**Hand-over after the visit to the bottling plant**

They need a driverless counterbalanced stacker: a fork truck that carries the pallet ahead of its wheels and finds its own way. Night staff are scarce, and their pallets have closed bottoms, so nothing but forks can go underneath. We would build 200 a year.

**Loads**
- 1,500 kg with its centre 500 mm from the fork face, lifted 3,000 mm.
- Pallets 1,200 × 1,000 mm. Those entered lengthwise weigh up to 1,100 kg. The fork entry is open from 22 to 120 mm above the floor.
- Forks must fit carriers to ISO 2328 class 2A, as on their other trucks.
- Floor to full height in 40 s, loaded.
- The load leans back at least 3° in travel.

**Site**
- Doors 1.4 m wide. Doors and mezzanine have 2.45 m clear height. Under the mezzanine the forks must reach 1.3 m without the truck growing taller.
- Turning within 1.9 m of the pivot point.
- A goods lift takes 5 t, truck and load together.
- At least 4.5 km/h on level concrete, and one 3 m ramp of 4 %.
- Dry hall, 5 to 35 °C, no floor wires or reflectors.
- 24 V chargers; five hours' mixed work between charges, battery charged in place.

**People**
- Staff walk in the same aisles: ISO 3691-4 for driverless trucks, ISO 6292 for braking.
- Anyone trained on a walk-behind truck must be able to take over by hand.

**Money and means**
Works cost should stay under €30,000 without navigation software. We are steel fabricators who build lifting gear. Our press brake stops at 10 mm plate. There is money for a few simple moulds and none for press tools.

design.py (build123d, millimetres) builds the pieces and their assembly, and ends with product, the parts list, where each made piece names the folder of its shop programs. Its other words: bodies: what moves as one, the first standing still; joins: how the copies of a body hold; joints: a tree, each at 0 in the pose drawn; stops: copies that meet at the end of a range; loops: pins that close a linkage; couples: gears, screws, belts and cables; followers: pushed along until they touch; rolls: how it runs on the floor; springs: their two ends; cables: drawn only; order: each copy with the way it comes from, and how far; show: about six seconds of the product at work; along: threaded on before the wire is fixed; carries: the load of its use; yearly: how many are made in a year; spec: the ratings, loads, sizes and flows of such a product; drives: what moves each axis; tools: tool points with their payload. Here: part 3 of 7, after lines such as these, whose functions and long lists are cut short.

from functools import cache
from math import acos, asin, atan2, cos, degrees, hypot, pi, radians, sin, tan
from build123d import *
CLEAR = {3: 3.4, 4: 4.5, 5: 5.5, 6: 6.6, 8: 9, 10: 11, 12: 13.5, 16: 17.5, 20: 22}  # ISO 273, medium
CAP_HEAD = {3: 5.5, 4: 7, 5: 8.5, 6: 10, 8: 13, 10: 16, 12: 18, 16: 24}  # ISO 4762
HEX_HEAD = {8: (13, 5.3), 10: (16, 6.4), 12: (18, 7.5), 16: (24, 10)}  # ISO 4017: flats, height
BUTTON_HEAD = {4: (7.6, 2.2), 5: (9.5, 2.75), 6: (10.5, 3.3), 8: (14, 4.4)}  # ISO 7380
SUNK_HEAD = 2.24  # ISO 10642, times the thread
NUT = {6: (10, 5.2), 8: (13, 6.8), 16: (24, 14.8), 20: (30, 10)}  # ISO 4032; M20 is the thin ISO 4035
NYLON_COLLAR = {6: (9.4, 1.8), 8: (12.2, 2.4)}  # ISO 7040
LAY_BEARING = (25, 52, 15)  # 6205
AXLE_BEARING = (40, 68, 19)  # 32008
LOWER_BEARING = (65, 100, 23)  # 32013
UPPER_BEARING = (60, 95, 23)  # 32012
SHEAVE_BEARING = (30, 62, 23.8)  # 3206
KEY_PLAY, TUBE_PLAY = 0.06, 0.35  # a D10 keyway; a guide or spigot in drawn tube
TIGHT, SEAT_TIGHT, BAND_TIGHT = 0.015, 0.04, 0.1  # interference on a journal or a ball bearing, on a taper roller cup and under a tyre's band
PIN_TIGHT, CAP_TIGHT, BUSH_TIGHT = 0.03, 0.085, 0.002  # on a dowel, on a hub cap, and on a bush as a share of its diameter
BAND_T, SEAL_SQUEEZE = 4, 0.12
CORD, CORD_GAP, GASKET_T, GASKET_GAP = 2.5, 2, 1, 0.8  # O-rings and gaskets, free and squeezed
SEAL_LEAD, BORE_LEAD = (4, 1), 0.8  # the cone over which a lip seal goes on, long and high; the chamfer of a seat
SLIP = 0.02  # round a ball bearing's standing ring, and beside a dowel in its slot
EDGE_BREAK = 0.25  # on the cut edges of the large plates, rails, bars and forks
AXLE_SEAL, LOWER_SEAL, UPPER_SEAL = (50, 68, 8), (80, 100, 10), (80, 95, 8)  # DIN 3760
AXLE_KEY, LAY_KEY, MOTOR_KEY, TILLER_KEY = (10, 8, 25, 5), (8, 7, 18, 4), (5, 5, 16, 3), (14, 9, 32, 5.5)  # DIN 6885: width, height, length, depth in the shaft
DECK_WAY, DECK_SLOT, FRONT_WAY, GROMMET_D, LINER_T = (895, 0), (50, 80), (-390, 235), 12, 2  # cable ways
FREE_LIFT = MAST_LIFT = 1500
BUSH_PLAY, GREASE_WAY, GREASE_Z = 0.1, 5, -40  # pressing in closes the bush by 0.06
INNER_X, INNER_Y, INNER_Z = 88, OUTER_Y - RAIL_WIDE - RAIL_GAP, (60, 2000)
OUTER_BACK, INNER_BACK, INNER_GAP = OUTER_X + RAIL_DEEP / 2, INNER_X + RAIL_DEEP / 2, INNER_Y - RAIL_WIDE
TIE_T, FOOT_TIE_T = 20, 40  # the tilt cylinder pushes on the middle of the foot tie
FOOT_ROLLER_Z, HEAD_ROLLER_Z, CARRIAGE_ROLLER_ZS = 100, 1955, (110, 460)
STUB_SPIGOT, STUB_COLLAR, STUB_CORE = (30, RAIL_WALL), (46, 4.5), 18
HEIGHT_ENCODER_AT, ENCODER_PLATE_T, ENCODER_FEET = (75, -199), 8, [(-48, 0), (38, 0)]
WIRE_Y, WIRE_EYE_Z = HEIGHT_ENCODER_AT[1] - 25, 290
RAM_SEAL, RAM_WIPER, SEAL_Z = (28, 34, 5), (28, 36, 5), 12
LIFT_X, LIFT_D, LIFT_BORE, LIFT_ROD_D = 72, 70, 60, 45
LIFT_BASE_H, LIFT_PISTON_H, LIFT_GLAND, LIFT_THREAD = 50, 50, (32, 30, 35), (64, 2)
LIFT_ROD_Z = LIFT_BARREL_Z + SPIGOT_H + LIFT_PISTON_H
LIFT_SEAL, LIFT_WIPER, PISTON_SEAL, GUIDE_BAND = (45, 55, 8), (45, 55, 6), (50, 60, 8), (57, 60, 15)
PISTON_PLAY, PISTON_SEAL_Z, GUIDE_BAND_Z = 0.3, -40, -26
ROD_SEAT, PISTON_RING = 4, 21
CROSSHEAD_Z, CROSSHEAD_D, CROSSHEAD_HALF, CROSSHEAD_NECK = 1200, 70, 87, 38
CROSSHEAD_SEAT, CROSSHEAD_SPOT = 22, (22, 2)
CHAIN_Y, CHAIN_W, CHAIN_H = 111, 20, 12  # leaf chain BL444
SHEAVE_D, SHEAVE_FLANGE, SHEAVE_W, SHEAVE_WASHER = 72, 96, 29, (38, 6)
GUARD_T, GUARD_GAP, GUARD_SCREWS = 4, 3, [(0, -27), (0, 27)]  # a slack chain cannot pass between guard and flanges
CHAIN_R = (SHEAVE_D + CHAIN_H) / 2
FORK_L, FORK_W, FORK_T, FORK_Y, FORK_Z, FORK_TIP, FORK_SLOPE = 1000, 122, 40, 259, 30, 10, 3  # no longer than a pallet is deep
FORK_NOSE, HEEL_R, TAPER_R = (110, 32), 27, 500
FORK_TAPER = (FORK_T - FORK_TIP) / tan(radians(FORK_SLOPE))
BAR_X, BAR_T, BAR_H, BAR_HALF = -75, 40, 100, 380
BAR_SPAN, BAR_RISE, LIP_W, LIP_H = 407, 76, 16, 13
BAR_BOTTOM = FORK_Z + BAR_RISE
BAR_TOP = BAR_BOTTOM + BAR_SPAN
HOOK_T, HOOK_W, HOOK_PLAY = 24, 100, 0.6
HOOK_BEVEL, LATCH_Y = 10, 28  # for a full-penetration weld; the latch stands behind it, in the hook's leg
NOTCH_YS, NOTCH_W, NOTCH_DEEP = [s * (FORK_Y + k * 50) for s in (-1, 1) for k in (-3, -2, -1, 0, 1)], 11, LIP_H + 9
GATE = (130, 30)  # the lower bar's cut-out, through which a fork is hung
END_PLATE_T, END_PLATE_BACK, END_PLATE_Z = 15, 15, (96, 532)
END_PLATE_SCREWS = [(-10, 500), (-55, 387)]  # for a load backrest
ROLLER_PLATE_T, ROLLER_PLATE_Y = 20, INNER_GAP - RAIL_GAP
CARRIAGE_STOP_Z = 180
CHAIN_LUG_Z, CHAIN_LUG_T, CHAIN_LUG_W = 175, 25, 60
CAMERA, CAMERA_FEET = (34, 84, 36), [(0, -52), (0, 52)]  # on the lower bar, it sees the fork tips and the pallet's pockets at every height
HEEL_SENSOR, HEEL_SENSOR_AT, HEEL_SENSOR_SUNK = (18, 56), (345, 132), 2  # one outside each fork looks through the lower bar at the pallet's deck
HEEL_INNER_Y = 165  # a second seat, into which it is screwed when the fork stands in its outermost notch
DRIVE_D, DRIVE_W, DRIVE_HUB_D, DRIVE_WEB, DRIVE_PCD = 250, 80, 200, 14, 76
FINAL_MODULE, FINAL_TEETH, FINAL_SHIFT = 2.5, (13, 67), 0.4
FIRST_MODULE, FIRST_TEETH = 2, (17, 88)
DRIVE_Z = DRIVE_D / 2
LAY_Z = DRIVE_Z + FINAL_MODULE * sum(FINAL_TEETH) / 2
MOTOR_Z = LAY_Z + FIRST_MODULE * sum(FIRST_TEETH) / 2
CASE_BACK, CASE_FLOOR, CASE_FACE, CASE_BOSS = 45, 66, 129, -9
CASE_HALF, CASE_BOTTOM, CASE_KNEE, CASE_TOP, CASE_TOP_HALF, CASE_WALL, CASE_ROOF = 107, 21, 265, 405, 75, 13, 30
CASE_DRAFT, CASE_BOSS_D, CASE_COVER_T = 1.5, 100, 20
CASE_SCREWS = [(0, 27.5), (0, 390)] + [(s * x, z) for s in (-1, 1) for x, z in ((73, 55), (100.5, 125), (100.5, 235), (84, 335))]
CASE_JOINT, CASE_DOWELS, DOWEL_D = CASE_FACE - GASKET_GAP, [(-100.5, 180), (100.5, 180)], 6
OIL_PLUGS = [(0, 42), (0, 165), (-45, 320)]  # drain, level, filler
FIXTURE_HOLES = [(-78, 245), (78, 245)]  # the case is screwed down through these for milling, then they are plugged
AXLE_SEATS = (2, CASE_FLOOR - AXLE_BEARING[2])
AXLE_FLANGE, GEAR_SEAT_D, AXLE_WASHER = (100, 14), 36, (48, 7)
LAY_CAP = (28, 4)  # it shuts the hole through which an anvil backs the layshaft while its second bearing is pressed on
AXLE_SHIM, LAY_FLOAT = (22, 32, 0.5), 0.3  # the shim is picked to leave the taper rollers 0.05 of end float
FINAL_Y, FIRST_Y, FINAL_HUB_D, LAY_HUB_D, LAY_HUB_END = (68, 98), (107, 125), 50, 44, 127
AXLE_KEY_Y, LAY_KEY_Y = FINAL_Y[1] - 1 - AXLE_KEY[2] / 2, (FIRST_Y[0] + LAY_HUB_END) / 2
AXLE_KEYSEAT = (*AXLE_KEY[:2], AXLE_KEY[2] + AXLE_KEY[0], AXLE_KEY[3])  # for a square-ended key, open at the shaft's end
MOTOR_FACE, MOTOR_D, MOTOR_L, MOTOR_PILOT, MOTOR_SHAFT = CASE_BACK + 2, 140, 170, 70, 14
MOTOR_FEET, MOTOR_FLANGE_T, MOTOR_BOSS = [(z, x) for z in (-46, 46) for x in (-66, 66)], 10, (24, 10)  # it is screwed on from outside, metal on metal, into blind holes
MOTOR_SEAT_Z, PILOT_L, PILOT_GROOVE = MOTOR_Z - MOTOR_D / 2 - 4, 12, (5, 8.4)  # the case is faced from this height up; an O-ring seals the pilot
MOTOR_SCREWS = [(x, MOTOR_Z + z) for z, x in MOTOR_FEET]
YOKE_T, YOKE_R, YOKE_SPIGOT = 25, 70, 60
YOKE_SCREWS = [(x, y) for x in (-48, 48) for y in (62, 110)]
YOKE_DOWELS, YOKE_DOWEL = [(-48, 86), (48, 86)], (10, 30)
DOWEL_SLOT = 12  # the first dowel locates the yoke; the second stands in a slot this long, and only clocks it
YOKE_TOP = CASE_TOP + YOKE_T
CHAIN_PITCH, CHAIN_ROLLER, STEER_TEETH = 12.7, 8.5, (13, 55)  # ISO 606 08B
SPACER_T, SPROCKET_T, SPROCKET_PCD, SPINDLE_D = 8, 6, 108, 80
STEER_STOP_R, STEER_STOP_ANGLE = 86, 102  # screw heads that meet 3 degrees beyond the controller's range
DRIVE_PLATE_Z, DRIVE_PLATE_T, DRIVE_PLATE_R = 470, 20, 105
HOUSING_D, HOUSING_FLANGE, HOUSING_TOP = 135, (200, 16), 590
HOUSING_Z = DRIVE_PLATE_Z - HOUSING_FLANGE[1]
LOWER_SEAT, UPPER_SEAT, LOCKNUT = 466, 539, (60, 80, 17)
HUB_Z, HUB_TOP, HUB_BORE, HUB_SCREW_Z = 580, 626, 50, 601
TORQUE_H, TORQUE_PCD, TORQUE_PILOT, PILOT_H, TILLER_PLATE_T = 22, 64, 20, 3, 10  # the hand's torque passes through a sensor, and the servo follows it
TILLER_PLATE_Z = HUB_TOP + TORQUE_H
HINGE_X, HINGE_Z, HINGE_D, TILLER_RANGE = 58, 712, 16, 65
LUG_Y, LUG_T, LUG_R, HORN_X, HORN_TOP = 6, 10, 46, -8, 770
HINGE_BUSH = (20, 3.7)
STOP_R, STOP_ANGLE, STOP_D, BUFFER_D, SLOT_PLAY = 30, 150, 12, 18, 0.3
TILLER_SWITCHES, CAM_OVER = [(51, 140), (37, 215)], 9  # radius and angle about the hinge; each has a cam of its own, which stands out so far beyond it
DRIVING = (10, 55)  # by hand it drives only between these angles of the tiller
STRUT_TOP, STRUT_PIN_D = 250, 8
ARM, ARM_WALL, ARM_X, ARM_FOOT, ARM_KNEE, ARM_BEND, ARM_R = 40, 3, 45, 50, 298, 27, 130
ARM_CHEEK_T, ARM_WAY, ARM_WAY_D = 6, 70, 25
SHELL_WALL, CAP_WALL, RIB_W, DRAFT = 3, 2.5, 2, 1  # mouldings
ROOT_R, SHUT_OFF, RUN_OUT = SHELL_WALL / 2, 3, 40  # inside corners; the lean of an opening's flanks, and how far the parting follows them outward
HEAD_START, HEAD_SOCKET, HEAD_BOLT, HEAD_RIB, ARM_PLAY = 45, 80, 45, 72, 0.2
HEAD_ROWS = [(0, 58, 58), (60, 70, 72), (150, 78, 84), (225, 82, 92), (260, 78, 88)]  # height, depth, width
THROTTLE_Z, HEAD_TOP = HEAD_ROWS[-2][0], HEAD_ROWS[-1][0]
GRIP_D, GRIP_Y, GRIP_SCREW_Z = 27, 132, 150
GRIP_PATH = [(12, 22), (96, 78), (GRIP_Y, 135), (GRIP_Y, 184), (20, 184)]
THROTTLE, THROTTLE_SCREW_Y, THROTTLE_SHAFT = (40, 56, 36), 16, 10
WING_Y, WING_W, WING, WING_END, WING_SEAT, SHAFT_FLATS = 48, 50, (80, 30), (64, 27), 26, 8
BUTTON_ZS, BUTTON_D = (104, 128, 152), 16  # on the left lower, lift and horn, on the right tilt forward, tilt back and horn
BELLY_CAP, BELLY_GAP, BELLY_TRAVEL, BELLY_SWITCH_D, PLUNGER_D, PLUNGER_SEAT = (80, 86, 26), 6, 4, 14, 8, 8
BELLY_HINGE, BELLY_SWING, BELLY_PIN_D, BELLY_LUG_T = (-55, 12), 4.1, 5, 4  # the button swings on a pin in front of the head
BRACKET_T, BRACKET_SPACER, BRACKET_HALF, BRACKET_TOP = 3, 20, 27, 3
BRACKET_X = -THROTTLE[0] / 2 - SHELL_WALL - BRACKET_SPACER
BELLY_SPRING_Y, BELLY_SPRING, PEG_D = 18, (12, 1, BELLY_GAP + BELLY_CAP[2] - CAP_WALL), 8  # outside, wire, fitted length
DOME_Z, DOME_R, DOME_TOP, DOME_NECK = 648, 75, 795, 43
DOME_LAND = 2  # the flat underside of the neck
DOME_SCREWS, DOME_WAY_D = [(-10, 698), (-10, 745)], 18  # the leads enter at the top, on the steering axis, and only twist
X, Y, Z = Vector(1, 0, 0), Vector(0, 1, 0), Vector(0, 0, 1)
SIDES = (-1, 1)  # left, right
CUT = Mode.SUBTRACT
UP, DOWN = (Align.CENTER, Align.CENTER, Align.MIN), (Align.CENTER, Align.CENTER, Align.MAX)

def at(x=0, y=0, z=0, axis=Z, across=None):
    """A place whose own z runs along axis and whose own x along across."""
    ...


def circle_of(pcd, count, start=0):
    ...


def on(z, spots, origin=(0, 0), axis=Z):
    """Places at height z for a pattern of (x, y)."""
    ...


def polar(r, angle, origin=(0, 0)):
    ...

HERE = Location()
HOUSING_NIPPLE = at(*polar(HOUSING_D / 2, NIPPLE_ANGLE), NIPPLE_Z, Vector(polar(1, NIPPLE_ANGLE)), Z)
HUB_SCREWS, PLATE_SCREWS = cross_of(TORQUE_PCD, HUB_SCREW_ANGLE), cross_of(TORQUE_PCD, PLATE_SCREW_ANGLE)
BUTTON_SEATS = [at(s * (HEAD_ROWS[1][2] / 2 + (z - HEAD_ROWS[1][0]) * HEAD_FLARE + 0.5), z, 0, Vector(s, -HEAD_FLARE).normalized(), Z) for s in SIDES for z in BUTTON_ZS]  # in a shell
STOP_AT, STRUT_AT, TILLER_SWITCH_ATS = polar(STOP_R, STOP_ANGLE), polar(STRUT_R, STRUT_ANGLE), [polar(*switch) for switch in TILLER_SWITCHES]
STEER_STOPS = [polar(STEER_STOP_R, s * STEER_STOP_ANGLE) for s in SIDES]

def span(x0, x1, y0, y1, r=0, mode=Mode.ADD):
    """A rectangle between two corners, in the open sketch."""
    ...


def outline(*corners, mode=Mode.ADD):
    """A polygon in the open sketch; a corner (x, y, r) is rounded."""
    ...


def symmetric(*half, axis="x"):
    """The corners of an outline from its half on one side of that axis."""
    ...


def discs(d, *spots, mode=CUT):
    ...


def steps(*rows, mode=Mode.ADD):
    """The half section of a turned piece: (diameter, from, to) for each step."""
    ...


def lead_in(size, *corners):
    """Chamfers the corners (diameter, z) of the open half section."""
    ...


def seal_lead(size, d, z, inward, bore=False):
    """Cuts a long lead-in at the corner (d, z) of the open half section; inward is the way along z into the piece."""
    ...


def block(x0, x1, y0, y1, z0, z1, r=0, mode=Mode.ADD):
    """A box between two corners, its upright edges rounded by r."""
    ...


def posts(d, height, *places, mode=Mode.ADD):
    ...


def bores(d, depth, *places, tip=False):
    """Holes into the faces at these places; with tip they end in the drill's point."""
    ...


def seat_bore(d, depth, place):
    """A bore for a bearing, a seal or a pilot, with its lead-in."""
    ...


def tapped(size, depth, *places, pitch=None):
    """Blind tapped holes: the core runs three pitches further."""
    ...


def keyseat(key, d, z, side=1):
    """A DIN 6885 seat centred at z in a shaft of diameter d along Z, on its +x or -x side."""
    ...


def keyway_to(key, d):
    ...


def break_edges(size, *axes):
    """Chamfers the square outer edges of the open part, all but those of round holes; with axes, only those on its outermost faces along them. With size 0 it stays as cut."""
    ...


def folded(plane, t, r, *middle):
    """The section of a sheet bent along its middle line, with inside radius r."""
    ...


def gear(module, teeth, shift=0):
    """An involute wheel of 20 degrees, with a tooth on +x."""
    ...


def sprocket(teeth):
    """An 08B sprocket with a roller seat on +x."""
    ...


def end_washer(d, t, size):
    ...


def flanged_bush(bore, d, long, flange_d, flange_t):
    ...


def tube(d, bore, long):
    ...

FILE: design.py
@cache
def make_lift_rod():
    long = CROSSHEAD_Z - CROSSHEAD_SEAT - LIFT_ROD_Z + ROD_SEAT
    with BuildPart() as rod:
        with BuildSketch(Plane.XZ):
            steps((LIFT_ROD_D, 0, long))
            seal_lead(SEAL_LEAD, LIFT_ROD_D, long, -1)
            lead_in(0.5, (LIFT_ROD_D, 0))
        revolve(axis=Axis.Z)
        tapped(12, 28, at(z=long))
        tapped(16, 26, at(axis=-Z))
    return rod.part


@cache
def make_lift_piston():
    d = LIFT_BORE - PISTON_PLAY
    with BuildPart() as piston:
        with BuildSketch(Plane.XZ):
            steps((d, -LIFT_PISTON_H, 0))
            for (root, _, wide), z in ((PISTON_SEAL, PISTON_SEAL_Z), (GUIDE_BAND, GUIDE_BAND_Z)):
                span(root / 2, d / 2, z, z + wide, mode=CUT)
            steps((CLEAR[16], -LIFT_PISTON_H, 0), (26, -LIFT_PISTON_H, -32), mode=CUT)
            steps((LIFT_ROD_D + 0.1, -ROD_SEAT, 0), (PISTON_RING + 2 * CORD, -ROD_SEAT - CORD_GAP, 0), mode=CUT)  # centres the rod; an O-ring seals the screw's hole
            lead_in(1, (d, -LIFT_PISTON_H), (d, 0))
        revolve(axis=Axis.Z)
    return piston.part


@cache
def make_lift_gland():
    (pilot, thread, head), d = LIFT_GLAND, LIFT_D + 4
    with BuildPart() as gland:
        with BuildSketch(Plane.XZ):
            steps((LIFT_BORE - TUBE_PLAY, -pilot - thread, -thread), (LIFT_THREAD[0], -thread, -4), (LIFT_THREAD[0] - 3, -4, 0), (d, 0, head))
            steps((LIFT_ROD_D + 0.1, -pilot - thread, head), (LIFT_SEAL[1], SEAL_Z, SEAL_Z + LIFT_SEAL[2]), (LIFT_WIPER[1], head - LIFT_WIPER[2], head), mode=CUT)
            lead_in(1, (LIFT_BORE, -pilot - thread), (LIFT_THREAD[0], -thread), (d, head))
        revolve(axis=Axis.Z)
        bores(6, 4, *[at(s * d / 2, 0, 6, s * X) for s in SIDES], tip=True)  # for a hook spanner
    return gland.part


@cache
def make_crosshead():
    """Along Z; the rod comes in from -x. The screw only keeps it on the rod."""
    (bore, _, wide), r = SHEAVE_BEARING, CROSSHEAD_D / 2
    seat, end = CHAIN_Y - wide / 2, CHAIN_Y + wide / 2 - 0.5
    with BuildPart() as head:
        with BuildSketch(Plane.XZ):
            steps((bore, -end, end), (CROSSHEAD_NECK, -seat, seat), (CROSSHEAD_D, -CROSSHEAD_HALF, CROSSHEAD_HALF))
            lead_in(1, (bore, -end), (bore, end), (CROSSHEAD_D, -CROSSHEAD_HALF), (CROSSHEAD_D, CROSSHEAD_HALF))
        revolve(axis=Axis.Z)
        tapped(8, 18, at(z=end), at(z=-end, axis=-Z))
        tapped(6, 14, *on(CROSSHEAD_HALF, GUARD_SCREWS), *on(-CROSSHEAD_HALF, GUARD_SCREWS, axis=-Z))
        bores(LIFT_ROD_D + 0.1, r - CROSSHEAD_SEAT, at(-r, axis=-X))
        bores(*CROSSHEAD_SPOT, at(r, axis=X))
        bores(CLEAR[12], CROSSHEAD_D, at(r, axis=X))
    return head.part


@cache
def make_chain_guard():
    """On the crosshead's shoulder; x is up."""
    r, roof = CROSSHEAD_D / 2, SHEAVE_FLANGE / 2 + GUARD_GAP + GUARD_T / 2
    with BuildPart() as guard:
        extrude(folded(Plane.XZ, GUARD_T, GUARD_T, (0, GUARD_T / 2), (roof, GUARD_T / 2), (roof, CHAIN_Y + SHEAVE_W / 2 - CROSSHEAD_HALF)), r, both=True)
        posts(CROSSHEAD_D, GUARD_T, HERE)
        bores(CROSSHEAD_NECK + 0.5, GUARD_T, at(z=GUARD_T))
        bores(CLEAR[6], GUARD_T, *on(GUARD_T, GUARD_SCREWS))
    return guard.part


@cache
def make_sheave():
    seat, wide = SHEAVE_BEARING[1] - TIGHT, SHEAVE_BEARING[2]
    half, tread = SHEAVE_W / 2, CHAIN_W / 2 + 1
    with BuildPart() as sheave:
        with BuildSketch(Plane.XZ):
            steps((SHEAVE_D, -half, half), (SHEAVE_FLANGE, -half, -tread), (SHEAVE_FLANGE, tread, half))
            steps((seat - 6, -half, half), (seat, -half, wide / 2), mode=CUT)
            lead_in(0.5, (seat, -half), (SHEAVE_FLANGE, -half), (SHEAVE_FLANGE, half))
        revolve(axis=Axis.Z)
    return sheave.part


@cache
def make_sheave_washer():
    return end_washer(*SHEAVE_WASHER, 8)


# ---------------------------------------------------------------- carriage
def carriage_bar():
    """Along x, its front face on z = 0 and its ISO 2328 lip at +y; the lip's flank is square"""
    block(-BAR_HALF, BAR_HALF, -BAR_H, 0, 0, BAR_T)
    block(-BAR_HALF, BAR_HALF, -LIP_H, 0, LIP_W, BAR_T, mode=CUT)


@cache
def make_upper_bar(edge=EDGE_BREAK):
    with BuildPart() as bar:
        carriage_bar()
        with BuildSketch():
            with Locations(*[(y, 0) for y in NOTCH_YS]):
                Rectangle(NOTCH_W, 2 * NOTCH_DEEP)
        extrude(amount=BAR_T, mode=CUT)
        break_edges(edge, Axis.X, Axis.Z)
    return bar.part


@cache
def make_lower_bar(edge=EDGE_BREAK):
    with BuildPart() as bar:
        carriage_bar()
        with BuildSketch():
            Rectangle(GATE[0], 2 * GATE[1])
            discs(HEEL_SENSOR[0], *[(s * y, BAR_BOTTOM - HEEL_SENSOR_AT[1]) for s in SIDES for y in (HEEL_SENSOR_AT[0], HEEL_INNER_Y)], mode=Mode.ADD)
        extrude(amount=BAR_T, mode=CUT)
        break_edges(edge, Axis.X, Axis.Z)
        tapped(5, 12, *[at(y, -BAR_H, BAR_T / 2, -Y) for _, y in CAMERA_FEET])
    return bar.part


@cache
def make_end_plate(edge=EDGE_BREAK):
    low, high = END_PLATE_Z
    with BuildPart() as plate:
        with BuildSketch():
            outline((BAR_X, low, 5), (END_PLATE_BACK, low, 15), (END_PLATE_BACK, high, 40), (BAR_X, high, 5))
            discs(8, *END_PLATE_SCREWS)
        extrude(amount=END_PLATE_T)
        break_edges(edge)
    return plate.part


@cache
def make_roller_plate(edge=EDGE_BREAK):
    low, high = CARRIAGE_ROLLER_ZS[0] - 40, INNER_Z[1] - FREE_LIFT
    front, back = BAR_X + BAR_T, INNER_BACK - TIE_T - 2
    with BuildPart() as plate:
        with BuildSketch():
            outline((front, BAR_BOTTOM + LIP_H + 5), (END_PLATE_BACK, low, 30), (back - 11, low, 20), (back - 11, CARRIAGE_STOP_Z), (back, CARRIAGE_STOP_Z),
                    (back, high, 20), (front, high))
            discs(STUB_SPIGOT[0], *[(INNER_X, z) for z in CARRIAGE_ROLLER_ZS])
            discs(6, (HEIGHT_ENCODER_AT[0], WIRE_EYE_Z))
        extrude(amount=ROLLER_PLATE_T)
        break_edges(edge)
    return plate.part


@cache
def make_chain_lug():
    x = LIFT_X - CHAIN_R
    with BuildPart() as lug:
        with BuildSketch():
            outline(*symmetric((BAR_X + BAR_T, CHAIN_LUG_W / 2), (x + 26, CHAIN_LUG_W / 2, 20)))
            discs(CLEAR[16], (x, 0))
        extrude(amount=CHAIN_LUG_T)
    return lug.part


@cache
def make_fork(edge=EDGE_BREAK):
    """Drawn in (x, z) on its side."""
    face, blade, tip, top = BAR_X - FORK_T, FORK_Z + FORK_T, BAR_X - FORK_T - FORK_L, BAR_TOP + HOOK_T + 6
    with BuildPart() as fork:
        with BuildSketch():
            outline((tip + FORK_TIP * tan(radians(FORK_SLOPE)), blade), (tip, blade - FORK_TIP), (tip + FORK_TAPER, FORK_Z, TAPER_R),
                    (BAR_X, FORK_Z, HEEL_R + FORK_T), (BAR_X, top), (face, top), (face, blade, HEEL_R))
        extrude(amount=FORK_W)
        with BuildSketch(Plane((0, blade, 0), X, -Y)):  # the tip narrows
            for side, s in ((0, 1), (FORK_W, -1)):
                outline((tip, side), (tip + FORK_NOSE[0], side), (tip, side + s * FORK_NOSE[1]))
        extrude(amount=FORK_T, mode=CUT)
        break_edges(edge)
    return fork.part


def fork_hook():
    """Along x, its welded face on y = 0; the ISO 2328 lip lies in its step, above z = 0."""
    leg = LIP_W + HOOK_PLAY
    with BuildSketch(Plane.YZ) as section:
        outline((HOOK_BEVEL, 0), (0, -HOOK_BEVEL), (0, HOOK_BEVEL - HOOK_T), (HOOK_BEVEL, -HOOK_T), (BAR_T, -HOOK_T), (BAR_T, LIP_H - 1), (leg, LIP_H - 1), (leg, 0))
    extrude(section.sketch, HOOK_W / 2, both=True)


@cache
def make_upper_hook():
    with BuildPart() as hook:
        fork_hook()
        bores(12, HOOK_T + LIP_H - 1, at(0, LATCH_Y, -HOOK_T, -Z))
    return hook.part


@cache
def make_lower_hook():
    with BuildPart() as hook:
        fork_hook()
    return hook.part


# ---------------------------------------------------------------- drive unit; z is y
def case_outline(less=0, roof=0, mode=Mode.ADD):
    """The gear case in (x, height), drawn in by less; roof lowers its top further."""
    lean = atan2(CASE_HALF - CASE_TOP_HALF, CASE_TOP - CASE_KNEE)
    half, top = CASE_HALF - less, CASE_TOP - less - roof
    knee = CASE_KNEE - less * tan(lean / 2)
    outline(*symmetric((half, CASE_BOTTOM + less, 100 - less), (half, knee, 100 - less), (half - (top - knee) * tan(lean), top, 12), axis="y"), mode=mode)


def case_casting(stock=0):
    """The gear case's outside as cast, with stock on the faces that are machined, and the room in it."""
    draft, face, boss = tan(radians(CASE_DRAFT)), CASE_FACE + stock, CASE_BACK - CASE_BOSS + stock
    with BuildPart() as outside:
        for z in (face, CASE_BACK):
            with BuildSketch(Plane.XY.offset(z)):
                case_outline((CASE_FACE - z) * draft, roof=-4)
        loft()
        with Locations((0, DRIVE_Z, CASE_BACK)):
            Cone(CASE_BOSS_D / 2 - boss * draft, CASE_BOSS_D / 2, boss, align=DOWN)
        fillet([e for e in outside.edges().filter_by(GeomType.CIRCLE) if abs(e.center().Z - CASE_BACK) < 0.1 and e.is_closed], 5)
    with BuildPart() as room:
        for z in (face, CASE_FLOOR):
            with BuildSketch(Plane.XY.offset(z)):
                case_outline(CASE_WALL + (CASE_FACE - z) * draft, roof=CASE_ROOF - CASE_WALL)
        loft()
        fillet(room.faces().sort_by(Axis.Z)[0].edges(), 3)
        with Locations(*on(CASE_FLOOR - 1, MOTOR_SCREWS)):
            Cone(MOTOR_BOSS[0] / 2 + 1, MOTOR_BOSS[0] / 2, MOTOR_BOSS[1] + 1, align=UP, mode=CUT)
        fillet([e for e in room.edges().filter_by(GeomType.CIRCLE) if abs(e.center().Z - CASE_FLOOR) < 0.1 and e.is_closed], 2)
    return outside.part, room.part


@cache
def make_gear_case():
    (outside, room), seat = case_casting(), AXLE_BEARING[1]
    with BuildPart() as case:
        add(outside)
        add(room, mode=CUT)
        block(-CASE_HALF, CASE_HALF, CASE_TOP, CASE_TOP + 10, CASE_BOSS, CASE_FACE, mode=CUT)
        block(-CASE_HALF, CASE_HALF, 0, CASE_TOP, CASE_JOINT, CASE_FACE, mode=CUT)
        bores(seat - 8, CASE_FLOOR - CASE_BOSS, at(0, DRIVE_Z, CASE_FLOOR))
        seat_bore(seat - SEAT_TIGHT, AXLE_BEARING[2], at(0, DRIVE_Z, CASE_FLOOR))
        seat_bore(seat - SEAT_TIGHT, AXLE_SEATS[0] + AXLE_BEARING[2] - CASE_BOSS, at(0, DRIVE_Z, CASE_BOSS, -Z))
        seat_bore(LAY_BEARING[1] + SLIP, LAY_BEARING[2], at(0, LAY_Z, CASE_FLOOR))
        bores(LAY_BEARING[1] - 8, LAY_BEARING[2] + 1, at(0, LAY_Z, CASE_FLOOR))
        seat_bore(LAY_CAP[0], CASE_FLOOR - CASE_BACK, at(0, LAY_Z, CASE_BACK, -Z))
        block(-CASE_HALF, CASE_HALF, MOTOR_SEAT_Z, CASE_TOP, CASE_BACK, MOTOR_FACE, mode=CUT)
        seat_bore(MOTOR_PILOT, CASE_FLOOR - MOTOR_FACE, at(0, MOTOR_Z, MOTOR_FACE, -Z))
        tapped(8, 18, *on(MOTOR_FACE, MOTOR_SCREWS, axis=-Z))
        bores(8, CASE_FLOOR - CASE_BACK, *on(CASE_FLOOR, FIXTURE_HOLES))
        tapped(6, 13, *on(CASE_JOINT, CASE_SCREWS))
        bores(DOWEL_D, 12, *on(CASE_JOINT, CASE_DOWELS), tip=True)
        tapped(12, 21, *[at(x, CASE_TOP, y, Y) for x, y in YOKE_SCREWS])
        bores(YOKE_DOWEL[0], 16, *[at(x, CASE_TOP, y, Y) for x, y in YOKE_DOWELS], tip=True)
    return case.part


@cache
def make_case_cover(edge=EDGE_BREAK):
    with BuildPart() as cover:
        with BuildSketch():
            case_outline()
            discs(CLEAR[6], *CASE_SCREWS)
            discs(12, *OIL_PLUGS)
        extrude(amount=CASE_COVER_T)
        break_edges(edge)
        bores(DOWEL_D, 15, *on(0, CASE_DOWELS, axis=-Z), tip=True)
        seat_bore(LAY_BEARING[1] + SLIP, LAY_BEARING[2] + LAY_FLOAT, at(0, LAY_Z, 0, -Z))
        bores(LAY_BEARING[1] - 8, LAY_BEARING[2] + 1, at(0, LAY_Z, 0, -Z))
    return cover.part


@cache
def make_case_gasket():
    with BuildPart() as gasket:
        with BuildSketch():
            case_outline()
            case_outline(CASE_WALL, CASE_ROOF - CASE_WALL, CUT)
            discs(CLEAR[6], *CASE_SCREWS, *CASE_DOWELS)
        extrude(amount=GASKET_T)
    return gasket.part

@cache
def make_wheel_shaft():
    web = DRIVE_WEB - DRIVE_W / 2
    flange, end = web + AXLE_FLANGE[1], FINAL_Y[1] - AXLE_SHIM[2]
    with BuildPart() as shaft:
        with BuildSketch(Plane.XZ):
            steps((39.95, web - 12, web), (AXLE_FLANGE[0], web, flange), (AXLE_SEAL[0], flange, AXLE_SEATS[0]),
                  (AXLE_BEARING[0] + TIGHT, AXLE_SEATS[0], CASE_FLOOR - 1), (GEAR_SEAT_D - 0.02, CASE_FLOOR - 1, end))
            seal_lead(SEAL_LEAD, AXLE_SEAL[0], AXLE_SEATS[0], -1)
            lead_in(1, (40, web - 12), (AXLE_BEARING[0], CASE_FLOOR - 1), (GEAR_SEAT_D, end))
        revolve(axis=Axis.Z)
        bores(10, AXLE_FLANGE[1], *on(flange, circle_of(DRIVE_PCD, 5)))
        tapped(10, 22, at(z=end))
        for s in SIDES:
            keyseat(AXLE_KEYSEAT, GEAR_SEAT_D, AXLE_KEY_Y, s)
    return shaft.part


@cache
def make_drive_hub():
    half = DRIVE_W / 2
    with BuildPart() as hub:  # knurled under the tyre's band
        with BuildSketch(Plane.XZ):
            steps((DRIVE_HUB_D, -half, half))
            steps((40, -half, half), (DRIVE_HUB_D - 24, DRIVE_WEB - half, half), mode=CUT)
            lead_in(1, (DRIVE_HUB_D, -half), (DRIVE_HUB_D, half), (40, DRIVE_WEB - half))
        revolve(axis=Axis.Z)
        bores(CLEAR[10], DRIVE_WEB, *on(-half, circle_of(DRIVE_PCD, 5), axis=-Z))
    return hub.part


def keyed_gear(teeth, face, hub_d, hub, key, bore, keys=1):
    with BuildPart() as wheel:
        with BuildSketch(Plane.XY.offset(face[0])):
            add(teeth)
        extrude(amount=face[1] - face[0])
        if hub:
            posts(hub_d, hub[1] - hub[0], at(z=hub[0]))
        with BuildSketch():
            Circle(bore / 2)
            span((1 - keys) * keyway_to(key, bore), keyway_to(key, bore), -(key[0] + KEY_PLAY) / 2, (key[0] + KEY_PLAY) / 2)
        extrude(amount=CASE_FACE, mode=CUT)
    return wheel.part


@cache
def make_final_gear():
    return keyed_gear(gear(FINAL_MODULE, FINAL_TEETH[1], -FINAL_SHIFT), FINAL_Y, FINAL_HUB_D, (CASE_FLOOR, FINAL_Y[0]), AXLE_KEY, GEAR_SEAT_D, keys=2)


@cache
def make_first_gear():
    return keyed_gear(gear(FIRST_MODULE, FIRST_TEETH[1]), FIRST_Y, LAY_HUB_D, (FIRST_Y[1], LAY_HUB_END), LAY_KEY, LAY_BEARING[0])


@cache
def make_motor_pinion():
    return keyed_gear(gear(FIRST_MODULE, FIRST_TEETH[0]), (FIRST_Y[0] - 1, FIRST_Y[1] + 1), 0, None, MOTOR_KEY, MOTOR_SHAFT)


@cache
def make_layshaft():
    d, _, wide = LAY_BEARING
    teeth = gear(FINAL_MODULE, FINAL_TEETH[0], FINAL_SHIFT)
    with BuildPart() as shaft:
        with BuildSketch(Plane.XZ):
            steps((d + TIGHT, CASE_FLOOR - wide, CASE_FACE + wide), (28, CASE_FLOOR, FIRST_Y[0]))
            lead_in(1, (d, CASE_FLOOR - wide), (d, CASE_FACE + wide))
        revolve(axis=Axis.Z)
        with BuildSketch(Plane.XY.offset(FINAL_Y[0] - 1)):
            add(teeth)
        extrude(amount=FINAL_Y[1] - FINAL_Y[0] + 2)
        keyseat(LAY_KEY, d, LAY_KEY_Y)
    return shaft.part


@cache
def make_lay_spacer():
    with BuildPart() as spacer:
        tube(33, LAY_BEARING[0] + 0.2, CASE_FACE - LAY_HUB_END)
    return spacer.part


@cache
def make_axle_washer():
    return end_washer(*AXLE_WASHER, 10)


# ---------------------------------------------------------------- steering
@cache
def make_yoke():
    with BuildPart() as yoke:
        with BuildSketch():
            Circle(YOKE_R)
            outline(*symmetric((YOKE_R, 0), (YOKE_R, CASE_FACE, 12), axis="y"))
            discs(YOKE_SPIGOT, (0, 0))
            discs(8, *circle_of(SPROCKET_PCD, 4))
            discs(YOKE_DOWEL[0], YOKE_DOWELS[0])
            with Locations(YOKE_DOWELS[1]):
                SlotOverall(DOWEL_SLOT, YOKE_DOWEL[0] + SLIP, mode=CUT)
        extrude(amount=YOKE_T)
        with Locations(*on(YOKE_T, YOKE_SCREWS)):
            CounterBoreHole(CLEAR[12] / 2, 10, 13)
    return yoke.part


@cache
def make_spindle():
    lower, upper, top = LOWER_SEAT + LOWER_BEARING[2] + 2, UPPER_SEAT - 2, HUB_TOP - PILOT_H - 1
    with BuildPart() as spindle:
        with BuildSketch(Plane.XZ):
            steps((YOKE_SPIGOT - 0.1, CASE_TOP, YOKE_TOP), (SPINDLE_D, YOKE_TOP, LOWER_SEAT), (LOWER_BEARING[0] + TIGHT, LOWER_SEAT, lower),
                  (62, lower, upper), (UPPER_BEARING[0] + TIGHT, upper, HUB_Z), (HUB_BORE - 0.08, HUB_Z, top))
            seal_lead(SEAL_LEAD, SPINDLE_D, LOWER_SEAT, -1)
            lead_in(1, (LOWER_BEARING[0], lower), (UPPER_BEARING[0], HUB_Z), (HUB_BORE, top))
            lead_in(4, (YOKE_SPIGOT, CASE_TOP))
        revolve(axis=Axis.Z)
        keyseat(TILLER_KEY, HUB_BORE, HUB_SCREW_Z)
    return spindle.part


@cache
def make_bearing_housing():
    lower, upper = LOWER_BEARING[1] - SEAT_TIGHT, UPPER_BEARING[1] - SEAT_TIGHT
    with BuildPart() as housing:
        with BuildSketch(Plane.XZ):
            steps((HOUSING_FLANGE[0], HOUSING_Z, DRIVE_PLATE_Z), (HOUSING_D, DRIVE_PLATE_Z, HOUSING_TOP))
            steps((86, HOUSING_Z, HOUSING_TOP), (lower, HOUSING_Z, LOWER_SEAT + LOWER_BEARING[2]), (upper, UPPER_SEAT, HOUSING_TOP), mode=CUT)
            lead_in(1, (lower, HOUSING_Z), (upper, HOUSING_TOP), (HOUSING_FLANGE[0], HOUSING_Z))
            lead_in(3, (HOUSING_D, HOUSING_TOP))
        revolve(axis=Axis.Z)
        bores(8, HOUSING_FLANGE[1], *on(DRIVE_PLATE_Z, STEER_STOPS))
        tapped(6, 8, HOUSING_NIPPLE)
        bores(GREASE_WAY, (HOUSING_D - upper) / 2 + 1, HOUSING_NIPPLE)
    return housing.part


@cache
def make_sprocket_spacer():
    with BuildPart() as spacer:
        with BuildSketch():
            Circle(YOKE_R - 2)
            discs(SPINDLE_D + 2, (0, 0))
            discs(CLEAR[8], *circle_of(SPROCKET_PCD, 4))
        extrude(amount=SPACER_T)
    return spacer.part


@cache
def make_steering_sprocket():
    teeth = sprocket(STEER_TEETH[1])
    with BuildPart() as wheel:
        with BuildSketch():
            add(teeth)
            discs(SPINDLE_D + 0.3, (0, 0))
            discs(CLEAR[8], *circle_of(SPROCKET_PCD, 4), (STEER_STOP_R, 0))
        extrude(amount=SPROCKET_T)
    return wheel.part


# ---------------------------------------------------------------- tiller
@cache
def make_tiller_hub():
    """Its keyway faces the right-hand side."""
    with BuildPart() as hub:
        with BuildSketch(Plane.XZ):
            steps((SPINDLE_D, HUB_Z, HUB_TOP))
            steps((HUB_BORE, HUB_Z, HUB_TOP), mode=CUT)
            lead_in(1, (SPINDLE_D, HUB_Z), (HUB_BORE, HUB_Z), (HUB_BORE, HUB_TOP))
        revolve(axis=Axis.Z)
        block(0, keyway_to(TILLER_KEY, HUB_BORE), -(TILLER_KEY[0] + KEY_PLAY) / 2, (TILLER_KEY[0] + KEY_PLAY) / 2, HUB_Z, HUB_TOP, mode=CUT)
        bores(8, SPINDLE_D / 2, at(SPINDLE_D / 2, 0, HUB_SCREW_Z, X))
        tapped(8, 15, *on(HUB_TOP, [(y, x) for x, y in HUB_SCREWS]))
    return hub.part


@cache
def make_tiller_plate():
    with BuildPart() as plate:
        with BuildSketch():
            Circle(SPINDLE_D / 2)
            discs(TORQUE_PILOT, (0, 0))
            discs(CLEAR[8], *PLATE_SCREWS)
        extrude(amount=TILLER_PLATE_T)
    return plate.part


@cache
def make_tiller_lug():
    """Drawn in (x, z) about the hinge."""
    foot, top, horn = TILLER_PLATE_Z + TILLER_PLATE_T - HINGE_Z, HORN_TOP - HINGE_Z, HORN_X - HINGE_X
    less = degrees(SLOT_PLAY / STOP_R)  # the slot is wider than the buffer, and ends on it
    with BuildPart() as lug:
        with BuildSketch():
            outline((-35 - HINGE_X, foot), (36 - HINGE_X, foot), (10, -40), (-20, 36), (horn + 12, top), (horn - 12, top), (-35 - HINGE_X, 0))
            Circle(LUG_R)
            discs(26, STRUT_AT, mode=Mode.ADD)
            discs(HINGE_BUSH[0], (0, 0))
            discs(STRUT_PIN_D - PIN_TIGHT, STRUT_AT)
            discs(8, *TILLER_SWITCH_ATS)
            discs(5, *[(x - HINGE_X, z - HINGE_Z) for x, z in DOME_SCREWS])
            SlotArc(Edge.make_three_point_arc(*(polar(STOP_R, STOP_ANGLE - a) for a in (less, TILLER_RANGE / 2, TILLER_RANGE - less))), BUFFER_D + 2 * SLOT_PLAY, mode=CUT)
        extrude(amount=LUG_T)
    return lug.part


@cache
def make_hinge_bush():
    return flanged_bush(HINGE_D + 0.06, HINGE_BUSH[0], LUG_T, 28, HINGE_BUSH[1])


@cache
def make_arm_cheek():
    front, back = ARM_X - ARM / 2 + 5, ARM_X + ARM / 2 - 5
    with BuildPart() as cheek:
        with BuildSketch():
            outline((-14, -20), (back, -12, 16), (back, 120, 5), (front, 120, 5), (front - 6, 56, 40), (-48, 22, 12))
            for r, angle in TILLER_SWITCHES:  # their cams
                first, last = (angle + a for a in DRIVING)
                outline((0, 0), (*polar(r + CAM_OVER, first), 6), (*polar(r + CAM_OVER + 2, (first + last) / 2), 30), (*polar(r + CAM_OVER, last), 6))
            discs(HINGE_D - PIN_TIGHT, (0, 0))
            discs(STOP_D - PIN_TIGHT, STOP_AT)
        extrude(amount=ARM_CHEEK_T)
    return cheek.part


@cache
def make_tiller_arm():
    end = polar(HEAD_START + HEAD_SOCKET, 90 - ARM_BEND, (ARM_X, ARM_KNEE))
    bolt = polar(HEAD_START + HEAD_BOLT, 90 - ARM_BEND, (ARM_X, ARM_KNEE))
    with BuildPart() as arm:
        with BuildLine(Plane.XZ):
            FilletPolyline((ARM_X, ARM_FOOT), (ARM_X, ARM_KNEE), end, radius=ARM_R)
        with BuildSketch(Plane((ARM_X, 0, ARM_FOOT))):
            RectangleRounded(ARM, ARM, 2 * ARM_WALL)
            RectangleRounded(ARM - 2 * ARM_WALL, ARM - 2 * ARM_WALL, ARM_WALL, mode=CUT)
        sweep()
        bores(STRUT_PIN_D - PIN_TIGHT, ARM, at(ARM_X, ARM / 2, STRUT_TOP, Y))
        bores(ARM_WAY_D, ARM_WALL, at(ARM_X - ARM / 2, 0, ARM_WAY, -X))
        bores(CLEAR[6], ARM, Pos(bolt[0], 0, bolt[1]) * Rot(0, ARM_BEND, 0) * at(ARM / 2, axis=X))
    return arm.part


# Mouldings are drawn as they lie in the mould, parted on z = 0. Each has its outside, which is the cavity, and the piece.
def drafted(d, z0, z1, *spots, mode=Mode.ADD):
    """Round bosses or wells that measure d at z0 and widen toward z1."""
    with Locations(*on(z0, spots)):
        Cone(d / 2, d / 2 + (z1 - z0) * tan(radians(DRAFT)), z1 - z0, align=UP, mode=mode)


def upper_half():
    split(bisect_by=Plane.XY, keep=Keep.TOP)


def seams(first, second):
    """The edges of the open part in which the skins of two solids meet, above the parting."""
    skins = first.shells(), second.shells()
    return [e for e in edges() if (e @ 0.5).Z > 0.01 and all(min(s.distance_to(e @ 0.5) for s in skin) < 0.01 for skin in skins)]


def dome_body(wall):
    with BuildPart() as body:
        with BuildSketch():
            outline((0, DOME_Z), (DOME_NECK + DOME_LAND - 1.3 * wall, DOME_Z), (DOME_R - wall, DOME_Z + 34 + wall / 2, 55 - wall),
                    (DOME_R - wall, DOME_TOP - 10 - wall, 54 - wall), (0, DOME_TOP - wall))
        revolve(axis=Axis.Y)
        upper_half()
    return body.part


def dome_outside():
    """In (x, height), about the steering axis."""
    with BuildPart() as outside:
        add(dome_body(0))
        drafted(10.5, LUG_Y + LUG_T + SHELL_WALL, DOME_R, *DOME_SCREWS, mode=CUT)
    return outside.part


def dome_ways():
    """The tiller's slot, the neck and the leads' way."""
    with BuildPart() as ways:
        with BuildSketch():
            span(30, DOME_R + RUN_OUT, DOME_Z - RUN_OUT, DOME_TOP + RUN_OUT)
        extrude(amount=ARM / 2 + ARM_CHEEK_T + 2, taper=SHUT_OFF)
        posts(2 * DOME_NECK, RUN_OUT + 9, at(0, DOME_Z - RUN_OUT, 0, Y))
        posts(DOME_WAY_D, RUN_OUT + 10, at(0, DOME_TOP - 10, 0, Y))
        upper_half()
    return ways.part


@cache
def make_left_dome():
    outside, inside, ways, seat = dome_outside(), dome_body(SHELL_WALL), dome_ways(), LUG_Y + LUG_T
    with BuildPart() as bosses:
        drafted(15.5, seat, DOME_R, *DOME_SCREWS)
    with BuildPart() as room:
        add(inside)
        add(bosses.part, mode=CUT)
        fillet(seams(inside, bosses.part), ROOT_R / 2)  # more would sink on the outside
    with BuildPart() as dome:
        add(outside)
        add([room.part, ways], mode=CUT)
        bores(CLEAR[5], SHELL_WALL, *on(seat + SHELL_WALL, DOME_SCREWS))
    return dome.part


@cache
def make_right_dome():
    with BuildPart() as dome:
        add(mirror(make_left_dome(), Plane.YZ, mode=Mode.PRIVATE))
    return dome.part


def head_body(wall):
    """Half of the head and its two grips, drawn in by wall."""
    ends = [(0, wall), (60, wall + 60 * tan(radians(DRAFT))), (60, HEAD_TOP - wall - 60 * tan(radians(DRAFT))), (0, HEAD_TOP - wall)]
    with BuildPart() as trunk:
        for z, deep, wide in HEAD_ROWS:
            with BuildSketch(Plane.XZ.offset(-z)):
                outline(*symmetric((wide / 2 - wall, 0), (wide / 2 - wall - 2, deep / 2 - wall, deep / 4 - wall), axis="y"))
        loft()
        with BuildSketch(Plane.YZ):
            outline(*[(y, z) for z, y in ends])
        extrude(amount=60, both=True, mode=Mode.INTERSECT)
        if wall:
            foot, *_, top = faces().sort_by(Axis.Y)
            fillet([e for e in foot.edges() + top.edges() if e.center().Z > 0.01], ROOT_R)
    with BuildPart() as grips:
        for s in SIDES:
            with BuildLine() as loop:
                FilletPolyline(*[(s * x, y) for x, y in GRIP_PATH], radius=26)
            with BuildSketch(Plane(loop.line @ 0, Z, loop.line % 0)):
                Circle(GRIP_D / 2 - wall)
                span(-GRIP_D, 0, -GRIP_D, GRIP_D, mode=CUT)
            sweep(path=loop.line)
    with BuildPart() as body:
        add([trunk.part, grips.part])
        if not wall:
            fillet(seams(trunk.part, grips.part), ROOT_R)
    return body.part


def head_wells(wall=0):
    """The wells of the bolt, of the throttle's screws and of one grip's screw; with a wall, the bosses round them."""
    for d, seat, spots in ((16, ARM / 2, [(0, HEAD_BOLT)]), (9, THROTTLE[0] / 2, [(s * THROTTLE_SCREW_Y, THROTTLE_Z) for s in SIDES]), (9, 0, [(-GRIP_Y, GRIP_SCREW_Z)])):
        drafted(d + 2 * wall, seat + (0 if wall else SHELL_WALL), 50, *spots, mode=Mode.ADD if wall else CUT)


def spring_pegs(d, long):
    """Half of each spring's peg, on the head's top."""
    with BuildSketch(Plane.XZ.offset(1 - HEAD_TOP)) as pegs:
        discs(d, *[(s * BELLY_SPRING_Y, 0) for s in SIDES], mode=Mode.ADD)
        span(-40, 40, -10, 0, mode=CUT)
    extrude(pegs.sketch, long + 1, Y)


def arm_seat(start, end, mode=Mode.ADD):
    """Half of the arm's section, with leaning flanks, between two heights."""
    seat = ARM / 2 + ARM_PLAY
    with BuildSketch(Plane.XZ.offset(-start)) as arm:
        outline(*symmetric((seat * (1 + tan(radians(SHUT_OFF))), 0), (seat, seat, 5), axis="y"))
    extrude(arm.sketch, end - start, Y, mode=mode)


def head_ways():
    """The openings in the head's ends: the arm's seat, the belly switch's hole and the hollows of the pegs."""
    with BuildPart() as ways:
        arm_seat(-RUN_OUT, 5)
        posts(BELLY_SWITCH_D + 0.1, RUN_OUT + 5, at(0, HEAD_TOP - 5, 0, Y))
        spring_pegs(PEG_D + 1 - 2 * RIB_W, RUN_OUT)
        upper_half()
    return ways.part


def head_outside():
    """In (across, height). The two shells are alike: each screws into the other's grip."""
    body = head_body(0)
    with BuildPart() as outside:
        add(body)
        head_wells()
        spring_pegs(PEG_D + 1, 5)
    return outside.part


@cache
def make_head_shell():
    outside, inside, ways = head_outside(), head_body(SHELL_WALL), head_ways()
    with BuildPart() as bosses:
        head_wells(CAP_WALL)
        drafted(8.4, 0, GRIP_D / 2, (GRIP_Y, GRIP_SCREW_Z))
    with BuildPart() as rib:
        with BuildSketch(Plane.YZ):
            outline((HEAD_RIB - 0.6, 0), (HEAD_RIB + 0.6, 0), (HEAD_RIB + RIB_W / 2, 40), (HEAD_RIB - RIB_W / 2, 40))
        extrude(amount=45, both=True)
    with BuildPart() as room:
        add(inside)
        for feature in (*bosses.solids(), rib.part):  # the rib and the narrow grips take half the radius
            add(feature, mode=CUT)
            fillet(seams(inside, feature), ROOT_R / 2 if feature is rib.part or abs(feature.center().X) > WING_Y else ROOT_R)
    with BuildPart() as shell:
        add(outside)
        add([room.part, ways], mode=CUT)
        arm_seat(HEAD_RIB - 3, HEAD_RIB + 3, CUT)
        bores(CLEAR[6], SHELL_WALL, at(0, HEAD_BOLT, ARM / 2 + SHELL_WALL))
        bores(CLEAR[4], SHELL_WALL, at(-GRIP_Y, GRIP_SCREW_Z, SHELL_WALL), *on(THROTTLE[0] / 2 + SHELL_WALL, [(s * THROTTLE_SCREW_Y, THROTTLE_Z) for s in SIDES]))
        bores(3.4, GRIP_D / 2 - SHELL_WALL + 0.5, at(GRIP_Y, GRIP_SCREW_Z, 0, -Z))
        bores(THROTTLE_SHAFT + 1, 10, *[at(s * WING_Y, THROTTLE_Z, 0, s * X) for s in SIDES])
        bores(BUTTON_D + 0.1, 6, *BUTTON_SEATS)
    return shell.part


def wing_body(wall=0):
    with BuildPart() as body:
        for z, (long, thick) in ((0, WING), (WING_W - wall, WING_END)):
            with BuildSketch(Plane.XY.offset(z)):
                Ellipse(long / 2 - wall, thick / 2 - wall)
        loft()
        fillet(body.faces().sort_by(Axis.Z)[-1].edges(), 5 - wall)
    return body.part


def wing_outside():
    body = wing_body()
    with BuildPart() as outside:
        add(body)
        drafted(8.5, WING_SEAT + CAP_WALL, WING_W, (0, 0), mode=CUT)
    return outside.part


@cache
def make_throttle_wing():
    """Screwed to the end of a shaft with two flats."""
    outside, inside = wing_outside(), wing_body(CAP_WALL)
    with BuildPart() as room:
        add(inside)
        drafted(THROTTLE_SHAFT + 3.6, 0, WING_W, (0, 0), mode=CUT)
        with BuildSketch(Plane.XY.offset(WING_SEAT)) as seat:
            Circle(THROTTLE_SHAFT / 2 + 0.03)
            Rectangle(2 * THROTTLE_SHAFT, SHAFT_FLATS + 0.06, mode=Mode.INTERSECT)
        extrude(seat.sketch, -WING_SEAT, taper=-0.6 * DRAFT)
    with BuildPart() as wing:
        add(outside)
        add(room.part, mode=CUT)
        bores(CLEAR[4], CAP_WALL, at(z=WING_SEAT + CAP_WALL))
    return wing.part


def belly_body(wall=0):
    long, wide, high = BELLY_CAP
    with BuildPart() as body:
        with BuildSketch():
            RectangleRounded(long - 2 * wall, wide - 2 * wall, 22 - wall)
        extrude(amount=high - wall, taper=2 * DRAFT)
        fillet(body.faces().sort_by(Axis.Z)[-1].edges(), 16 - wall)
    return body.part


def belly_moulding():
    """Cross-shaped pegs carry the springs and press the switch; the middle lug's tail is the stop."""
    outside, inside, roof = belly_body(), belly_body(CAP_WALL), BELLY_CAP[2] - CAP_WALL
    front, eye = BELLY_HINGE[0] - 6, BELLY_HINGE[1] - BELLY_GAP
    with BuildPart() as button:
        add(outside)
        with BuildSketch() as lugs:
            with Locations(*[(front + 12, s * (BRACKET_HALF - BELLY_LUG_T / 2 - 0.3)) for s in (-1, 0, 1)]):
                Rectangle(24, BELLY_LUG_T)
        extrude(lugs.sketch, 2 * eye, taper=DRAFT)
        with BuildSketch() as tail:
            span(front, BRACKET_X - BRACKET_T, -BELLY_LUG_T / 2, BELLY_LUG_T / 2)
        extrude(tail.sketch, -9, taper=DRAFT * 0.6)
        add(inside, mode=CUT)
        with BuildSketch(Plane.XY.offset(roof)) as pegs:
            with Locations(*[(0, y) for y in (-BELLY_SPRING_Y, 0, BELLY_SPRING_Y)]):
                Rectangle(PEG_D, RIB_W * 0.75)
                Rectangle(RIB_W * 0.75, PEG_D)
        extrude(pegs.sketch, PLUNGER_SEAT - roof, taper=DRAFT * 0.6)
    return button.part


@cache
def make_belly_button():
    moulding = belly_moulding()
    with BuildPart() as button:
        add(moulding)
        bores(BELLY_PIN_D + 0.2, 2 * BRACKET_HALF, at(BELLY_HINGE[0], BRACKET_HALF, BELLY_HINGE[1] - BELLY_GAP, Y))
    return button.part


@cache
def make_belly_bracket():
    """Drawn about the middle of the head's top; it stands on the throttle's front screws."""
    (x, z), t, screws = BELLY_HINGE, BRACKET_T, THROTTLE_Z - HEAD_TOP
    with BuildPart() as bracket:
        extrude(folded(Plane.XY.offset(screws - 8), t, t, *symmetric((x - 8, BRACKET_HALF + t / 2), (BRACKET_X - t / 2, BRACKET_HALF + t / 2))), z + 15 - screws, Z)
        block(BRACKET_X - 2 * t, BRACKET_X, -BRACKET_HALF - t, BRACKET_HALF + t, BRACKET_TOP, z + 7, mode=CUT)
        bores(CLEAR[4], t, *[at(BRACKET_X, s * THROTTLE_SCREW_Y, screws, X) for s in SIDES])
        bores(BELLY_PIN_D - PIN_TIGHT, 2 * (BRACKET_HALF + t), at(x, BRACKET_HALF + t, z, Y))
    return bracket.part


@cache
def make_belly_spring():
    d, wire, long = BELLY_SPRING
    with BuildPart() as spring:
        tube(d, d - 2 * wire, long)
    return spring.part


# ---------------------------------------------------------------- standard parts
def socket(size, top):
    with BuildSketch(Plane.XY.offset(top)) as hexagon:
        RegularPolygon(size * 0.33, 6, major_radius=False)
    extrude(hexagon.sketch, -size * 0.35, mode=CUT)


def hexagon(flats, z0, z1):
    with BuildSketch(Plane.XY.offset(z0)) as section:
        RegularPolygon(flats / 2, 6, major_radius=False)
    extrude(section.sketch, z1 - z0)


@cache
def make_cap_screw(size, long):
    with BuildPart() as screw:
        posts(size, long, at(z=-long))
        posts(CAP_HEAD[size], size, HERE)
        socket(size, size)
    return screw.part


@cache
def make_hex_bolt(size, long):
    with BuildPart() as bolt:
        posts(size, long, at(z=-long))
        hexagon(HEX_HEAD[size][0], 0, HEX_HEAD[size][1])
    return bolt.part


@cache
def make_button_screw(size, long):
    d, high = BUTTON_HEAD[size]
    with BuildPart() as screw:
        with BuildSketch(Plane.XZ):
            outline((0, -long), (size / 2, -long), (size / 2, 0), (d / 2, 0), (d / 2, high * 0.3), (size * 0.42, high), (0, high))
        revolve(axis=Axis.Z)
        socket(size, high)
    return screw.part


@cache
def make_sunk_screw(size, long):
    head = SUNK_HEAD * size / 2
    with BuildPart() as screw:
        with BuildSketch(Plane.XZ):
            outline((0, -long), (size / 2, -long), (size / 2, size / 2 - head), (head, 0), (0, 0))
        revolve(axis=Axis.Z)
        socket(size, 0)
    return screw.part


@cache
def make_tapping_screw(long):
    with BuildPart() as screw:
        with BuildSketch(Plane.XZ):
            outline((0, -long), (0.4, -long), (2.1, 3.4 - long), (2.1, 0), (4, 0), (4, 2), (2.6, 3.5), (0, 3.5))
        revolve(axis=Axis.Z)
    return screw.part


@cache
def make_set_screw(size, long):
    with BuildPart() as screw:
        posts(size, long, at(z=-long))
        socket(size * 0.8, 0)
    return screw.part


@cache
def make_nut(size, locking=False):
    flats, high = NUT[size]
    with BuildPart() as nut:
        hexagon(flats, 0, high)
        if locking:
            posts(*NYLON_COLLAR[size], at(z=high))
        bores(size, 2 * high, at(axis=-Z))
    return nut.part


@cache
def make_dowel(d, long):
    with BuildPart() as dowel:
        Cylinder(d / 2, long, align=UP)
        chamfer(dowel.edges().filter_by(GeomType.CIRCLE), d / 10)
    return dowel.part


@cache
def make_ring(bore, d, wide):
    """A seal, a wiper or a bearing's ring."""
    with BuildPart() as ring:
        tube(d, bore, wide)
    return ring.part


@cache
def make_sealing_cap(d, wide):
    """A rubber-covered steel cup, its closed side on z = 0."""
    with BuildPart() as cap:
        Cylinder(d / 2, wide, align=UP)
        bores(d - 3, wide - 1.5, at(z=wide))
    return cap.part


@cache
def make_seal(bore, d, wide, outward=False):
    """A hydraulic seal with its lip as it stands when free."""
    squeeze = SEAL_SQUEEZE * (d - bore)
    with BuildPart() as seal:
        tube(d + squeeze * outward, bore - squeeze * (not outward), wide)
    return seal.part


@cache
def make_inner_ring(bore, d, wide, share=0.42):
    return make_ring(bore, bore + (d - bore) * share, wide)


@cache
def make_outer_ring(bore, d, wide, share=0.42):
    return make_ring(bore + (d - bore) * share + 0.1, d, wide)


@cache
def make_locknut():
    bore, d, high = LOCKNUT
    with BuildPart() as nut:
        with BuildSketch(Plane.XZ):
            outline((bore / 2, 0), (d / 2 - 5, 0), (d / 2, 3), (d / 2, high), (bore / 2, high))
        revolve(axis=Axis.Z)
        with PolarLocations(d / 2, 4):
            Box(6, 7, high, align=UP, mode=CUT)
    return nut.part


@cache
def make_circlip():
    with BuildPart() as clip:
        tube(31, 23.9, 1.2)
        block(0, 16, -2, 2, 0, 1.2, mode=CUT)
    return clip.part


@cache
def make_guide_band():
    bore, d, wide = GUIDE_BAND
    with BuildPart() as band:
        tube(d - 0.06, bore, wide)
        block(0, d, -1, 1, 0, wide, mode=CUT)
    return band.part


@cache
def make_key(wide, high, long, _, square=False):
    with BuildPart() as key:
        with BuildSketch(Plane((0, 0, 0), Z, X)):
            Rectangle(long, wide) if square else SlotOverall(long, wide)
        extrude(amount=high)
    return key.part


@cache
def make_o_ring(bore):
    with BuildPart() as ring:
        Torus((bore + CORD) / 2, CORD / 2)
    return ring.part


@cache
def make_grommet(hole, bore, wall):
    with BuildPart() as grommet:
        with BuildSketch(Plane.XZ):
            steps((hole, 0, wall), (hole + 2, -2, 0), (hole + 2, wall, wall + 2))
            steps((bore, -2, wall + 2), mode=CUT)
        revolve(axis=Axis.Z)
    return grommet.part


@cache
def make_liner(x0, x1, y0, y1, r, wall, *grips):
    """A rubber lining for a window; with grips, (diameter, x, y) each, a split block that fills it."""
    with BuildPart() as liner:
        for z, high, more in ((-2, 2, 1), (0, wall, 0), (wall, 2, 1)):
            with BuildSketch(Plane.XY.offset(z)):
                span(x0 - more, x1 + more, y0 - more, y1 + more, r + more - 0.01)
                for d, x, y in grips:
                    discs(d, (x, y))
                if not grips:
                    span(x0 + LINER_T, x1 - LINER_T, y0 + LINER_T, y1 - LINER_T, r - LINER_T - 0.01, CUT)
            extrude(amount=high)
    return liner.part
